**Background**

A press shop stamps small sheet-metal parts and changes tools often. Its toolmakers need a precision die set: two plates, kept in line by guides, that carry the punches and the die while the press strokes. They fit the tooling themselves, take it out to regrind it, and put it back.

**Goals**

- No side play between the plates anywhere in the working stroke.
- Sideways shift of no more than 0.03 mm at the closed position under the full side thrust.
- At least 120 mm between the plates when closed, and 190 mm clear width between the guides.
- Guides that stand in the way of regrinding the die come off and return to the same place. Spare guide parts interchange.
- The plates go together one way round only.
- Without tooling, the set can rest closed on a bench.

**Constraints**

- Volume: 300 sets a year, each drilled to its own tool drawing.
- Press: 40 mm fixed stroke, up to 150 strokes a minute, 250 kN. Bed and ram are flat and hold the plates with strap clamps.
- Side thrust: 2 kN, acting at the tool centre, 32 mm in front of the plate centre.
- Footprint: at most 400 x 450 mm.
- Closed height over both plates: at most 260 mm.
- Mass: at most 125 kg without tooling, the limit of the lifting gear. The set is craned either way up.
- Tooling: the first tool needs six stripper-spring pockets, 34 mm in diameter and 35 mm deep, in the punch plate. Screw, dowel and guide-pin positions come from its drawing. Stampings and waste fall through the die plate's carrier to the bed.
- Environment: indoor press shop with oil mist and metal dust. Guides are oiled by hand once a shift. Guarding belongs to the press.

The designer's answer:

**What the brief asks of the guides**

The stamping force runs straight through the tooling, between ram and bed. The guides see only the side thrust. Shared by four guides, 2 kN is 500 N each. Because it acts about 32 mm off centre, it also twists the plates, which brings the worst guide to about 560 N. At 150 strokes a minute and 40 mm stroke, the peak speed is 15.7 rad/s x 20 mm = 0.31 m/s.

I name the plates as the set rests on the bench. The lower shoe holds the bushings and punches, and the upper shoe holds the posts and die. For the press the set is turned over: the upper shoe goes on the bed and the lower shoe on the ram.

**Decisions**

1. **Preloaded balls, not plain bushings.** A plain bushing needs running clearance, and clearance is side play. Here 4 mm balls run between a 32.02 mm post and a 40.01 mm bore. The room is 0.01 mm too small on the diameter, so every ball is squeezed. Contact pressure from this preload is about 2,600 MPa (Hertz, 0.0025 mm at each contact). That rules out soft steel, so posts and bushings are 100Cr6, hardened to about 60 HRC and ground.

2. **Four posts of 32 mm.** At the closed position the balls carry on average 102 mm from the upper shoe. As a cantilever, the post bends 560 x 102³ / (3 x 210,000 x 51,600) = 0.018 mm. A 25 mm post would bend 0.05 mm. Two 32 mm posts would take at least 1,000 N each and bend 0.033 mm. Both miss the 0.03 mm limit.

3. **Bushings that stand 60 mm out of the shoe.** A flush bushing would put the balls 60 mm further from the post's root, and the bend would grow to about 0.07 mm. The bushing is 95 mm long: 35 mm in the shoe and 60 mm proud.

4. **An 85 mm cage with 23 rings of 12 balls.** A rolling cage travels half the stroke, 20 mm. Twelve rings carry at the closed position and six at the top of the stroke. The cage is a bought, filled catalogue unit.

5. **A spring and a stopper to place each cage.** In the press the posts point up, so a cage would sink when the plates part. A spring round the post pushes it onto a 38 mm stopper at the tip. The stopper passes the 40.01 mm bore with 1 mm a side and catches the cage, whose bore is 32.5 mm. The spring has 2.3 mm wire, nine active coils and a rate of about 0.7 N/mm. It gives about 6 N with the cage on the stopper and 33 N when parked.

6. **Posts held in a taper.** Posts pressed straight into the shoe would wear their bores at each regrind. Instead, each post has a 1:10 taper that an M10 screw draws into a hardened sleeve. At 35 Nm the screw pulls about 35 / (0.2 x 0.010) = 17.5 kN. A 4 mm ledge in the shoe lies between the sleeve and the cap under the screw head, so the pull squeezes the ledge and cannot shift the sleeve. The post end stops 3 mm short of the cap, which lets the taper seat first.

7. **Bushings bonded, not pressed.** Pressed bushings would carry any mismatch between the bores of the two shoes straight into the 0.01 mm preload. Bonding with 0.03 to 0.06 mm of play lets the posts set each bushing's position.

8. **Shoe thickness from what sits inside.** The lower shoe is 45 mm: 35 mm pockets on a 10 mm floor. The upper is 52 mm: 33 mm sleeve, 4 mm ledge and 15 mm cap recess. Each added millimetre of plate weighs 1.13 kg, so 60 mm for both would bring the set to about 137 kg, over the limit.

9. **One guide 5 mm off the rectangle.** Turned the wrong way round, all four posts are 2.5 mm off their bushings at best. The stoppers have only 1 mm of play, so they land in the bushing mouths before any ball is touched.

10. **A parking stop 5 mm below the closed position.** Without tooling, the stoppers rest on the floors under the bushings. The springs are then 38 mm long, about 10 mm clear of solid.

11. **Two bars that lock the halves for the crane.** The guides let the halves part freely, so without a lock one can slide off and fall when the set is slung by the top shoe or turned over. A 30 x 6 mm bar on each side joins the parked shoes, with an M12 screw in each shoe. The heavier half, about 63 kg, and the cage springs pull with about 0.75 kN. At 40 Nm each screw clamps with about 40 / (0.2 x 0.012) = 16.7 kN, so at a friction of 0.1 the two bars grip with about 3.3 kN. For the press, the bars are screwed along the sides of the upper shoe, where the model shows them. One screw of each then sits in an eye thread.

**Making 300 sets and 1,200 of each guide piece**

- **Shoes:** C45 plate, flame cut, stress relieved, ground and machined. Each order has its own holes, so a casting pattern gains nothing. Stock drill sizes and chamfered edges suit this route.
- **Posts:** turned, induction hardened and ground. The core stays soft for the threads, and 60 degree centres at both ends let taper and running face be ground in one holding.
- **Bushings and sleeves:** turned from tube, hardened and ground, with open bores. The bushing bore is also honed.
- **Caps and stoppers:** turned from C45 bar.
- **Locks:** sawn from C45 flat bar and drilled.
- **Springs:** coiled from spring wire.
- **Bought:** filled ball cages, ISO 4762 M10 x 30 and M12 x 25 screws, and ISO 10642 M8 x 20 screws.

**Building it so the posts place the bushings**

1. Press the sleeves into the upper shoe, home on the ledges.
2. Push in the posts, lay in the caps, and tighten the screws with thread locker. Check the posts for squareness.
3. Slide on springs and cages, then screw on the stoppers.
4. Degrease the bushings, coat them with retaining compound and twist them down onto the seat floors.
5. Lower the upper half onto ground spacers, with two ground pins through the H7 holes that both shoes share. Leave the bond to cure.
6. Oil, stroke by hand, and measure parallelism. Then park the set and join the shoes with the locks.

**Check against the brief**

| Target | Verdict |
|---|---|
| No side play over 40 mm | Met: six rings or more in preload. With post and bore each within 0.003 mm of size, at least 0.004 mm of preload remains |
| Shift of 0.03 mm or less | To be tested: about 0.02 mm from post and balls; taper and bond are not counted |
| 120 mm between plates | Met: 137 mm |
| 190 mm between guides | Met: 218 mm between bushings |
| Posts off and back; spares interchange | Spares: ground sizes keep the preload, but the runout between a post's taper and running face still needs a limit. Posts off and back: to be tested, for repeat accuracy and for sleeves that stay in the shoe, which need a tighter fit first |
| One way round | Met: 2.5 mm off when turned, against 1 mm of play |
| Rests closed on a bench | Met, on four stoppers |
| Footprint up to 400 x 450 mm | Met: 360 x 400 mm, and 396 x 400 mm with the locks on |
| Closed height up to 260 mm | Met: 234 mm |
| Mass up to 125 kg | Met: about 111 kg |
| Craned either way up | Met without tooling: four M12 eye threads in each shoe take upright slings from a spreader, about 28 kg an eye where DIN 580 allows 170 kg across the thread, and the two locks grip with 3.3 kN against a pull of 0.75 kN |
| 150 strokes a minute | To be tested, with ball-track wear in oil mist and metal dust at one hand oiling a shift |
| 250 kN | To be tested: ram and bed back the shoes, but bending over a bed opening depends on the press |
| Spring pockets and waste openings | Met: six pockets, 34 mm across and 35 mm deep; 27 slug holes and a 22 x 24 mm opening go right through the upper shoe |
| Strap clamps | Met: at least 56 mm of plate between the bushings and the front and back edges |

**Trade-offs I accept, and what is still open**

- The parking stop must never take press force. A press set 5 mm too low lands on it.
- The locks must join the shoes before the set is craned, and come off before the press strokes, or the ram tears them out. This rule and the least closed height of 234 mm must be marked on the shoes; the marking isn't in the model yet.
- The locks fit only the parked set. Tooling keeps the shoes further apart, and more than 13 kg of it would pass the limit of the lifting gear, so a tooled set is craned one half at a time. The stowed locks come off the upper half first, as they take two of its four eye threads.
- The stoppers pick up the cages at 76 mm of lift from parked, while the last ring still has 2.4 mm of preloaded bore left. That ring skids over this length on parting. On joining, a cage can sit 1.2 mm further out, and six rings still carry.
- Nothing is sealed, so the guides need cleaning and light oil. Grease would hold the dust.
- Posts change with hexagon keys and a mallet, but bushings need heat and a fresh bond.
- Tapping a post out takes an estimated 6.5 kN, against an estimated 12 kN that the sleeve's press fit holds at mid-tolerance. At the loosest r5 in H7, with 0.009 mm of interference instead of 0.027 mm, the fit alone holds only about 4 kN, and the sleeve comes out with the post unless the wedged taper spreads it tightly enough. This stays open: the fit must be tightened before release. An s5 sleeve in H7 would keep at least 0.018 mm, which holds about 8 kN. Both forces are to be tested at the loosest fit.

design.py (build123d, millimetres) builds the pieces and their assembly, and ends with product, the parts list, where each made piece names the folder of its shop programs. Its other words: bodies: what moves as one, the first standing still; joins: how the copies of a body hold; joints: a tree, each at 0 in the pose drawn; holds_by: the pair that keeps a setting, or hand, or load; stops: copies that meet at the end of a range; couples: gears, screws, belts and cables; springs: their two ends; order: each copy with the way it comes from, and how far; show: about six seconds of the product at work; stands: false if it is held, hung or bolted down; mounted: what a wall, door or bench holds; planet: wheels on a carrier; part_of: the larger machine; yearly: how many are made in a year; spec: the ratings, loads, sizes and flows of such a product.

FILE: design.py
"""Four-post ball-guided die set, 360 x 400, with detachable posts.

It stands parked on its back, without tooling. For the press it is turned over: the upper shoe, with posts, die and
slug holes, is strapped to the bed, and the lower shoe, with bushings, punches and stripper springs, to the ram."""
from math import degrees, radians, tan

from build123d import *


# Shoes
SHOE_W, SHOE_D = 360, 400
LOWER_T, UPPER_T = 45, 52
DAYLIGHT = 132
EDGE = 2.5  # chamfer on the twelve outer edges of a shoe
MOUTH = 1  # chamfer on every round hole of a shoe
GUIDE_X, GUIDE_Y = 138, 115
GUIDE_OFFSET = 5  # one guide stands off the rectangle: the wrong way round, the steel stoppers land on the bushings' mouths
GUIDES = [(-GUIDE_X, -GUIDE_Y), (GUIDE_X, -GUIDE_Y), (GUIDE_X, GUIDE_Y - GUIDE_OFFSET), (-GUIDE_X, GUIDE_Y)]
FLOOR = 10  # of the lower shoe, under bushings and stripper springs
VENT_D, VENT_W, VENT_H = 20, 8, 3  # air hole under each bushing, and its groove to the side
LEDGE_D, LEDGE_H = 34, 4  # of the upper shoe, clamped between taper sleeve and post cap
EYE_M, EYE_Y = 12, 160  # two threads for lifting eyes in each side

# Tapped holes, ISO 261 coarse: size: (pitch, core drill, thread depth, drill depth)
THREADS = {8: (1.25, 6.8, 18, 22), 10: (1.5, 8.5, 27, 32), 12: (1.75, 10.2, 24, 30)}
DRILL_POINT = 140

# Tooling holes, laid out about the middle of the tool: size: places
TOOL_Y = -32
BOTH = (-1, 1)
ROW_X, SPRING_BORE, SPRING_PITCH = 78, 34, 130
SPRING_BORES = [(i * ROW_X, TOOL_Y + j * SPRING_PITCH) for i in BOTH for j in (-1, 0, 1)]
PIN_Y, PIN_OFFSET = {20: 90, 16: 58}, 5  # H7, at the same places in both shoes; one of each four is offset to key the stripper
PIN_HOLES = {d: [(i * ROW_X, TOOL_Y + j * y - (PIN_OFFSET if i == j == 1 else 0)) for i in BOTH for j in BOTH]
             for d, y in PIN_Y.items()}
INNER_X, INNER_Y = 52, (45, SPRING_PITCH)
OUTER_X, OUTER_Y, MIDDLE_Y, DOWEL_Y = 58, 103, 20, 80
DOWEL_HOLES = {8: [(i * OUTER_X, TOOL_Y - i * DOWEL_Y) for i in BOTH]}  # H7 for ISO 8734 dowels
SCREW_HOLES = {8: [(i * INNER_X, TOOL_Y + j * y) for i in BOTH for j in BOTH for y in INNER_Y],
               12: [(i * OUTER_X, TOOL_Y + y) for i in BOTH for y in (-OUTER_Y, -i * MIDDLE_Y, OUTER_Y)]}
DIE_M, DIE_SCREWS = 12, SPRING_BORES  # blind threads for the die plate, which face the stripper springs
DOWEL_BLIND = (7.7, 20, 24)  # the die plate's dowel holes: drill, reamed depth, drill depth
DROP, DROP_AT = (22, 24, 6), (33, -163)  # the opening that the stampings fall through: width, length, corner radius
SLUG_HOLES = {14: [(-37, -165), (-19, -165), (11, -165)],
              6: [(-31, -150), (14, -143), (45, -132), (13, -132), (0, -132), (-19, -132), (-45, -132),
                  (-26, -87), (26, -87), (12, -66), (43, -55), (30, -24), (30, -6), (-37, -24), (-37, -6),
                  (-37, 18), (-37, 42), (-37, 70), (34, 30), (30, 88), (30, 110), (-4, 98), (-30, 100), (-53, 158)]}

# Guide post: die post 32, with a 1:10 taper to ISO 1119
POST_D = 32.02
POST_L, POST_NOSE = 195, 3
CENTRE = (2, 60)  # width and angle of the centres at both threads, for turning and grinding
TAPER, TAPER_L, TAPER_SEAT = 1 / 10, 36, 34
POST_M, STOPPER_M = 10, 8
BREAK = 0.5  # small chamfer of the turned pieces

# Guide bushing, bonded, and taper sleeve, pressed: both go home in H7 bores
BUSH_D, BUSH_PROUD, BUSH_CHAMFER = 58, 60, 1
BALL_D, PRELOAD = 4, 0.01
BUSH_BORE = POST_D + 2 * BALL_D - PRELOAD  # bore and post are each held within 0.003, so that spares interchange
BUSH_L = LOWER_T - FLOOR + BUSH_PROUD
FLARE_D, FLARE_L = 46, 2.5
LEAD_ANGLE, LEAD_L = 5, 2.5  # ground ramp under the flare that takes the balls into preload
LEAD_D = BUSH_BORE + 2 * LEAD_L * tan(radians(LEAD_ANGLE))
SLEEVE_D, SLEEVE_L = 40, 33
SLEEVE_PRESS, SLEEVE_LEAD = 0.04, 2  # an r5 fit, and the length of its lead-in
BUSH_BOND = 0.03  # play for the retaining compound
GROOVE_R, GROOVE_DEPTH, GROOVE_Z = 1.5, 0.6, (9, 18, 27)  # glue grooves

# Post cap for an ISO 4762 M10 screw at 35 Nm, stopper for an ISO 10642 M8 screw at 20 Nm
CAP_D, CAP_RECESS_D = 39.8, 17
CAP_H, CAP_FLOOR, CAP_HOLE = 14.5, 4, 11
CAP_SEAT = UPPER_T - SLEEVE_L - LEDGE_H
STOPPER_D, STOPPER_H, STOPPER_HOLE, STOPPER_SINK = 38, 6, 9, 17.9
POST_SCREW = (30, 16, 10, 8, 5.5)  # length, head across, head high, key, socket depth
STOPPER_SCREW = (20, 5, 3.5)  # length, key, socket depth

# Ball cage, a catalogue bearing: ISO 3290 balls in staggered rings, each snapped past the lip of its radial pocket
POCKET_D, LIP_D = 4.2, 3.7
CAGE_D, CAGE_PROUD, CAGE_BAND = 39, 34, 9
CAGE_L, CAGE_BORE, RINGS = 85, 32.5, 23
COLUMNS, RING_PITCH = 24, 3.2
BALL_R = (POST_D + BUSH_BORE) / 4

# Cage spring: it places the cage, and does not carry the shoe
SPRING_D, SPRING_WIRE, SPRING_COILS = 38, 2.3, 9
SPRING_FREE = 85
SPRING_L = DAYLIGHT - BUSH_PROUD - CAGE_PROUD

# Heights as parked, with the stoppers standing on the floors under the bushings, and the lift of the upper shoe from there
UPPER_Z = LOWER_T + DAYLIGHT
SPRING_Z = UPPER_Z - SPRING_L
CAGE_Z = SPRING_Z - CAGE_L
POST_Z = UPPER_Z + TAPER_SEAT - POST_L
CAP_Z = UPPER_Z + SLEEVE_L + LEDGE_H
SHUT, STROKE = 5, 40  # lift at the press's least shut height, and the working stroke from there
OPEN = 2 * (CAGE_Z - POST_Z)

# Transport locks: for the crane, a bar on each side joins the parked shoes, upright at LOCK_Y. They are drawn stowed for the
# press, along the upper shoe from there to an eye thread. Screws: ISO 4762 M12 at 40 Nm
LOCK_PITCH = UPPER_Z + (UPPER_T - LOWER_T) / 2  # between the threads of the two shoes, as parked
LOCK_Y = EYE_Y - LOCK_PITCH
LOCK_W, LOCK_T, LOCK_HOLE = 30, 6, 13.5
LOCK_SCREW = (25, 18, 12, 10, 6)  # as POST_SCREW


def taper_r(depth):
    """Radius of the post's taper, so deep inside the sleeve."""
    return (POST_D - TAPER * (depth + TAPER_L - TAPER_SEAT)) / 2


def eye_planes(thickness):
    return [Plane((side * SHOE_W / 2, y, thickness / 2), z_dir=(side, 0, 0)) for side in (-1, 1) for y in (-EYE_Y, LOCK_Y, EYE_Y)]


def on_face(places, z, up=1):
    """Planes at these places on a face that looks up (1) or down (-1)."""
    return [Plane((x, y, z), z_dir=(0, 0, up)) for x, y in places]


def ball_place(column, ring):
    """A ball's centre in the cage, with its z pointing outward."""
    return Rot(Z=(column + 0.5) * 360 / COLUMNS) * Pos(BALL_R, 0, CAGE_L - CAGE_BAND - ring * RING_PITCH) * Rot(Y=90)


BALL_PLACES = [ball_place(column, ring) for ring in range(RINGS) for column in range(ring % 2, COLUMNS, 2)]


def cone_l(r, angle):
    """Length over which a cone of this included angle widens by r a side."""
    return r / tan(radians(angle / 2))


def blind_hole(d, core, depth, drilled, mouth=MOUTH, angle=90):
    """The room of a countersunk blind hole that is tapped or reamed to d, down from z = 0."""
    with BuildPart() as hole:
        with BuildSketch(Plane.XZ):
            Polygon((0, 0), (0, -drilled - cone_l(core / 2, DRILL_POINT)), (core / 2, -drilled), (core / 2, -depth),
                    (d / 2, -depth), (d / 2, -cone_l(mouth, angle)), (d / 2 + mouth, 0), align=None)
        revolve()
    return hole.part


def tapped_hole(size, *mouth):
    return blind_hole(size, *THREADS[size][1:], *mouth)


def shoe(thickness, holes, seats):
    """A chamfered plate with through holes (size, places), flat-bottomed seats (size, depth, planes) and lifting threads."""
    with BuildPart() as plate:
        with BuildSketch() as outline:
            Rectangle(SHOE_W, SHOE_D)
            chamfer(outline.vertices(), EDGE)
        extrude(amount=thickness)
        chamfer(plate.edges().filter_by(Plane.XY), EDGE)
        for d, places in holes:
            with Locations(places):
                Hole(d / 2)
        for d, depth, planes in seats:
            with Locations(planes):
                Hole(d / 2, depth)
        rims = plate.edges().filter_by(GeomType.CIRCLE).group_by(Axis.Z)
        chamfer(rims[0] + rims[-1], MOUTH)
        with Locations(eye_planes(thickness)):
            add(tapped_hole(EYE_M), mode=Mode.SUBTRACT)
    return plate.part


def make_lower_shoe():
    cores = {THREADS[size][1]: places for size, places in SCREW_HOLES.items()}  # drilled through
    holes = [(VENT_D, GUIDES), *PIN_HOLES.items(), *DOWEL_HOLES.items(), *cores.items()]
    seats = [(d, LOWER_T - FLOOR, on_face(places, LOWER_T)) for d, places in ((BUSH_D, GUIDES), (SPRING_BORE, SPRING_BORES))]
    with BuildPart() as plate:
        add(shoe(LOWER_T, holes, seats))
        for size, places in SCREW_HOLES.items():
            with Locations(on_face(places, LOWER_T)):
                add(tapped_hole(size), mode=Mode.SUBTRACT)
        with BuildSketch():
            for x, y in GUIDES:
                with Locations((x, y)):
                    Rectangle(SHOE_W / 2, VENT_W, align=(Align.MIN if x > 0 else Align.MAX, Align.CENTER))
        extrude(amount=VENT_H, mode=Mode.SUBTRACT)
    return plate.part


def make_upper_shoe():
    holes = [(LEDGE_D, GUIDES), *PIN_HOLES.items(), *SLUG_HOLES.items()]
    seats = [(SLEEVE_D, SLEEVE_L, on_face(GUIDES, 0, -1)), (SLEEVE_D, CAP_SEAT, on_face(GUIDES, UPPER_T))]
    with BuildPart() as plate:
        add(shoe(UPPER_T, holes, seats))
        with Locations(on_face(DIE_SCREWS, 0, -1)):
            add(tapped_hole(DIE_M), mode=Mode.SUBTRACT)
        for d, places in DOWEL_HOLES.items():
            with Locations(on_face(places, 0, -1)):
                add(blind_hole(d, *DOWEL_BLIND), mode=Mode.SUBTRACT)
        with BuildSketch():
            with Locations(DROP_AT):
                RectangleRounded(*DROP)
        extrude(amount=UPPER_T, mode=Mode.SUBTRACT)
    return plate.part


def make_guide_post():
    r = POST_D / 2
    with BuildPart() as post:
        with BuildSketch(Plane.XZ):
            Polygon((0, 0), (r, 0), (r, POST_L - TAPER_L), (taper_r(TAPER_SEAT), POST_L), (0, POST_L), align=None)
        revolve()
        fillet(post.edges().sort_by(Axis.Z)[0], POST_NOSE)
        chamfer(post.edges().sort_by(Axis.Z)[-1], BREAK)
        with Locations((0, 0, POST_L)):
            add(tapped_hole(POST_M, *CENTRE), mode=Mode.SUBTRACT)
        add(tapped_hole(STOPPER_M, *CENTRE), rotation=(180, 0, 0), mode=Mode.SUBTRACT)
    return post.part


def make_guide_bushing():
    r, bore = (BUSH_D - BUSH_BOND) / 2, BUSH_BORE / 2
    with BuildPart() as bushing:
        with BuildSketch(Plane.XZ) as wall:
            Polygon((bore, 0), (r, 0), (r, BUSH_L), (FLARE_D / 2, BUSH_L), (LEAD_D / 2, BUSH_L - FLARE_L),
                    (bore, BUSH_L - FLARE_L - LEAD_L), align=None)
            chamfer(wall.vertices().filter_by(lambda v: v.X > FLARE_D / 2 + BREAK or v.Y < BREAK), BUSH_CHAMFER)
        revolve()
        with Locations([(0, 0, z) for z in GROOVE_Z]):
            Torus(BUSH_D / 2 - GROOVE_DEPTH + GROOVE_R, GROOVE_R, mode=Mode.SUBTRACT)
    return bushing.part


def make_taper_sleeve():
    r = (SLEEVE_D + SLEEVE_PRESS) / 2
    with BuildPart() as sleeve:
        with BuildSketch(Plane.XZ) as wall:
            Polygon((taper_r(0), 0), (r, 0), (r, SLEEVE_L - SLEEVE_LEAD), (r - BREAK, SLEEVE_L), (taper_r(SLEEVE_L), SLEEVE_L),
                    align=None)
            chamfer(wall.vertices().filter_by(lambda v: v.X < POST_D / 2 or v.Y < BREAK), BREAK)
        revolve()
    return sleeve.part


def make_post_cap():
    with BuildPart() as cap:
        with BuildSketch():
            Circle(CAP_D / 2)
        extrude(amount=CAP_H)
        chamfer(cap.edges().filter_by(GeomType.CIRCLE), BREAK)
        with Locations((0, 0, CAP_H)):
            CounterBoreHole(CAP_HOLE / 2, CAP_RECESS_D / 2, CAP_H - CAP_FLOOR)
    return cap.part


def make_cage_stopper():
    with BuildPart() as stopper:
        with BuildSketch():
            Circle(STOPPER_D / 2)
        extrude(amount=STOPPER_H)
        chamfer(stopper.edges().filter_by(GeomType.CIRCLE), BREAK)
        with Locations((0, 0, STOPPER_H)):
            CounterSinkHole(STOPPER_HOLE / 2, STOPPER_SINK / 2, counter_sink_angle=90)
    return stopper.part


def ball_pocket():
    with BuildPart() as pocket:
        Sphere(POCKET_D / 2)
        with BuildSketch():
            Circle(LIP_D / 2)
        extrude(amount=BALL_D)
    return pocket.part


def make_ball_cage():
    with BuildPart() as cage:
        with BuildSketch():
            Circle(CAGE_D / 2)
            Circle(CAGE_BORE / 2, mode=Mode.SUBTRACT)
        extrude(amount=CAGE_L)
        with Locations(BALL_PLACES):
            add(ball_pocket(), mode=Mode.SUBTRACT)
    return cage.part


def make_ball():
    with BuildPart() as ball:
        Sphere(BALL_D / 2)
    return ball.part


def make_cage_spring():
    with BuildPart() as spring:
        with BuildSketch():
            Circle(SPRING_D / 2)
            Circle(SPRING_D / 2 - SPRING_WIRE, mode=Mode.SUBTRACT)
        extrude(amount=SPRING_L)
    return spring.part


def socket_screw(size, length, head_d, head_h, key, socket):
    with BuildPart() as screw:
        with BuildSketch():
            Circle(head_d / 2)
        extrude(amount=head_h)
        chamfer(screw.edges().sort_by(Axis.Z)[-1], BREAK)
        with BuildSketch():
            Circle(size / 2)
        extrude(amount=-length)
        with BuildSketch(Plane.XY.offset(head_h)):
            RegularPolygon(key / 2, 6, major_radius=False)
        extrude(amount=-socket, mode=Mode.SUBTRACT)
    return screw.part


def make_post_screw():
    return socket_screw(POST_M, *POST_SCREW)


def make_lock_screw():
    return socket_screw(EYE_M, *LOCK_SCREW)


def make_transport_lock():
    with BuildPart() as lock:
        with BuildSketch(Plane.YZ) as outline:
            Rectangle(LOCK_PITCH + LOCK_W, LOCK_W)
            chamfer(outline.vertices(), EDGE)
            with Locations((-LOCK_PITCH / 2, 0), (LOCK_PITCH / 2, 0)):
                Circle(LOCK_HOLE / 2, mode=Mode.SUBTRACT)
        extrude(amount=LOCK_T / 2, both=True)
    return lock.part


def make_stopper_screw():
    length, key, socket = STOPPER_SCREW
    r, head = STOPPER_M / 2, STOPPER_SINK / 2
    with BuildPart() as screw:
        with BuildSketch(Plane.XZ):
            Polygon((0, 0), (0, -length), (r, -length), (r, r - head), (head, 0), align=None)
        revolve()
        with BuildSketch():
            RegularPolygon(key / 2, 6, major_radius=False)
        extrude(amount=-socket, mode=Mode.SUBTRACT)
    return screw.part


def at_guides(z):
    return [Location((x, y, z)) for x, y in GUIDES]


def copies(*names):
    return [f"{name}-{n}" for name in names for n in FOUR]


def balls(n):
    return [f"Ball-{(n - 1) * len(BALL_PLACES) + k + 1}" for k in range(len(BALL_PLACES))]


FOUR = (1, 2, 3, 4)
CAGE_UNIT = f"resin ball cage for die posts, 32 x 40 x {CAGE_L}, filled"
UP, DOWN = [0, 0, 1], [0, 0, -1]

if __name__ == "__main__":
    bushing, sleeve, post, cap = make_guide_bushing(), make_taper_sleeve(), make_guide_post(), make_post_cap()
    cage, ball, spring, stopper = make_ball_cage(), make_ball(), make_cage_spring(), make_cage_stopper()
    post_screw, stopper_screw = make_post_screw(), make_stopper_screw()
    lock, lock_screw = make_transport_lock(), make_lock_screw()
    assembly = Compound(children=[
        Location((0, 0, 0)) * make_lower_shoe(),  # Lower shoe-1
        Location((0, 0, UPPER_Z)) * make_upper_shoe(),  # Upper shoe-1
        *[place * bushing for place in at_guides(FLOOR)],  # Guide bushing
        *[place * sleeve for place in at_guides(UPPER_Z)],  # Taper sleeve
        *[place * post for place in at_guides(POST_Z)],  # Guide post
        *[place * cap for place in at_guides(CAP_Z)],  # Post cap
        *[place * post_screw for place in at_guides(CAP_Z + CAP_FLOOR)],  # Post screw
        *[place * spring for place in at_guides(SPRING_Z)],  # Cage spring
        *[place * cage for place in at_guides(CAGE_Z)],  # Ball cage
        *[place * seat * ball for place in at_guides(CAGE_Z) for seat in BALL_PLACES],  # Ball
        *[place * Rot(X=180) * stopper for place in at_guides(POST_Z)],  # Cage stopper
        *[place * Rot(X=180) * stopper_screw for place in at_guides(POST_Z - STOPPER_H)],  # Stopper screw
        *[Pos(side * (SHOE_W + LOCK_T) / 2, (LOCK_Y + EYE_Y) / 2, UPPER_Z + UPPER_T / 2) * lock for side in BOTH],  # Transport lock
        *[Pos(side * (SHOE_W / 2 + LOCK_T), y, UPPER_Z + UPPER_T / 2) * Rot(Y=side * 90) * lock_screw
          for side in BOTH for y in (LOCK_Y, EYE_Y)],  # Lock screw
    ])

product = {
    "name": "Four-post ball-guided die set",
    "yearly": 300,
    "part_of": "stamping press",
    "stands": False,
    "mounted": ["Lower shoe-1"],  # strapped to the ram, as the upper shoe is to the bed; motion is seen from the ram
    "pieces": {
        "Lower shoe": {"folder": "lower_shoe", "material": "steel C45", "finish": "steel"},
        "Upper shoe": {"folder": "upper_shoe", "material": "steel C45", "finish": "steel"},
        "Guide bushing": {"folder": "guide_bushing", "material": "bearing steel 100Cr6", "finish": "steel"},
        "Taper sleeve": {"folder": "taper_sleeve", "material": "bearing steel 100Cr6", "finish": "steel"},
        "Guide post": {"folder": "guide_post", "material": "bearing steel 100Cr6", "finish": "steel"},
        "Post cap": {"folder": "post_cap", "material": "steel C45", "finish": "steel"},
        "Cage spring": {"folder": "cage_spring", "material": "spring steel", "finish": "blackened steel"},
        "Cage stopper": {"folder": "cage_stopper", "material": "steel C45", "finish": "blackened steel"},
        "Ball cage": {"bought": CAGE_UNIT, "material": "acetal (POM)", "finish": "#0c9fbc plastic"},
        "Ball": {"bought": CAGE_UNIT, "material": "bearing steel 100Cr6", "finish": "chrome"},
        "Post screw": {"bought": "ISO4762 M10x30"},
        "Stopper screw": {"bought": "ISO10642 M8x20"},
        "Transport lock": {"folder": "transport_lock", "material": "steel C45", "finish": "blackened steel"},
        "Lock screw": {"bought": "ISO4762 M12x25"},
    },
    "bodies": {
        "lower": ["Lower shoe-1", *copies("Guide bushing")],
        "upper": ["Upper shoe-1", *copies("Taper sleeve", "Guide post", "Post cap", "Post screw", "Cage stopper", "Stopper screw"),
                  "Transport lock-1", "Transport lock-2", *copies("Lock screw")],
        **{f"cage {n}": [f"Ball cage-{n}", *balls(n)[:-1]] for n in FOUR},
        **{f"ball {n}": balls(n)[-1:] for n in FOUR},
    },
    "joins": [*[[name, "Lower shoe-1", "glue"] for name in copies("Guide bushing")],
              *[[name, "Upper shoe-1", "press"] for name in copies("Taper sleeve")],
              # Medium-strength thread locker holds both screws against the shocks of the press.
              *[[f"{screw}-{n}", f"Guide post-{n}", "glue"] for screw in ("Post screw", "Stopper screw") for n in FOUR]],
    # The ram's stroke is the sum of two equal travels: the cages in the bushings, and the posts in the cages.
    # The ranges cover the guided way; beyond it the upper half lifts right out, cages and all
    "joints": [
        *[{"name": f"cage travel {n}", "type": "slide", "on": "lower", "moves": f"cage {n}", "at": [x, y, CAGE_Z], "axis": UP,
           "range": [0, OPEN / 2]} for n, (x, y) in zip(FOUR, GUIDES)],
        {"name": "post travel", "type": "slide", "on": "cage 1", "moves": "upper", "at": [0, 0, UPPER_Z], "axis": UP,
         "range": [0, OPEN / 2], "holds_by": "load"},
        *[{"name": f"ball roll {n}", "type": "hinge", "on": f"cage {n}", "moves": f"ball {n}", "at": (place * BALL_PLACES[-1]).position,
           "axis": BALL_PLACES[-1].position.cross(Vector(DOWN)).normalized()} for n, place in zip(FOUR, at_guides(CAGE_Z))],
    ],
    "stops": [*[{"joint": "post travel", "at": 0, "between": [f"Cage stopper-{n}", "Lower shoe-1"]} for n in FOUR],
              *[{"joint": "post travel", "at": OPEN / 2, "between": [f"Cage stopper-{n}", f"Ball cage-{n}"]} for n in FOUR]],
    "couples": [
        *[{"follows": f"ball roll {n}", "drive": "post travel", "friction": True, "ratio": degrees(2 / BALL_D),
           "between": [balls(n)[-1], f"Guide post-{n}"]} for n in FOUR],
        *[{"follows": f"cage travel {n}", "drive": f"ball roll {n}", "friction": True, "planet": True, "ratio": radians(BALL_D / 2),
           "between": [f"Guide bushing-{n}", balls(n)[-1]]} for n in FOUR],
    ],
    "springs": [{"copy": f"Cage spring-{n}", "from": [f"cage {n}", [x, y, SPRING_Z]], "to": ["upper", [x, y, UPPER_Z]]}
                for n, (x, y) in zip(FOUR, GUIDES)],
    "order": [
        {"group": "upper half", "steps": [
            {"put": ["Upper shoe-1"]},
            {"put": copies("Taper sleeve"), "from": DOWN, "travel": 50},
            {"put": copies("Guide post"), "from": DOWN, "travel": 50},
            {"put": copies("Post cap"), "from": UP, "travel": 30},
            {"put": copies("Post screw"), "from": UP, "travel": 50},  # the taper keeps the post from turning
            {"put": copies("Cage spring"), "from": DOWN, "travel": POST_L},
            *[{"put": [f"Ball cage-{n}", *balls(n)], "from": DOWN, "travel": POST_L} for n in FOUR],
            {"put": copies("Cage stopper"), "from": DOWN, "travel": 20},
            {"put": copies("Stopper screw"), "from": DOWN, "travel": 30},
            # The locks are shown stowed. In the shop they go on last, as the crane needs the eye threads that they take.
            {"put": ["Transport lock-1"], "from": [-1, 0, 0], "travel": 50},
            {"put": ["Lock screw-1", "Lock screw-2"], "from": [-1, 0, 0], "travel": 50},
            {"put": ["Transport lock-2"], "from": [1, 0, 0], "travel": 50},
            {"put": ["Lock screw-3", "Lock screw-4"], "from": [1, 0, 0], "travel": 50}]},
        {"put": ["Lower shoe-1"]},
        {"put": copies("Guide bushing"), "from": UP, "travel": 50},
        # The bushings' bond sets with the posts in them, and two ground pins through the H7 holes of both shoes.
        {"put": ["@upper half"], "from": UP, "travel": DAYLIGHT},
    ],
    "show": [{"move": {"post travel": lift / 2}, "seconds": 1} for lift in (OPEN, SHUT, SHUT + STROKE, SHUT, SHUT + STROKE, 0)],
    "spec": {
        "size": [SHOE_W + 2 * (LOCK_T + LOCK_SCREW[2]), SHOE_D, UPPER_Z + UPPER_T],  # with the locks' screw heads
        "grams": 111500,
        "mates": [["Lower shoe-1", "M8"], ["Lower shoe-1", "M12"], ["Upper shoe-1", "M12", [*DIE_SCREWS[0], UPPER_Z], DOWN]],
        # The ram moves a shoe directly; what the set itself drives are its cages, by half that way.
        "work": [{"drive": "post travel", "by": "motor", "out": "cage travel 1", "travel": OPEN / 2}],
        # The stamping force is spread by the tooling, and ram and bed back the shoes against it
        "loads": [{"on": "Lower shoe-1", "newtons": 250000, "way": DOWN, "at": [0, TOOL_Y, LOWER_T]},
                  {"on": "Upper shoe-1", "newtons": 2000, "way": [1, 0, 0], "at": [0, TOOL_Y, UPPER_Z]}],  # side thrust
    },
}
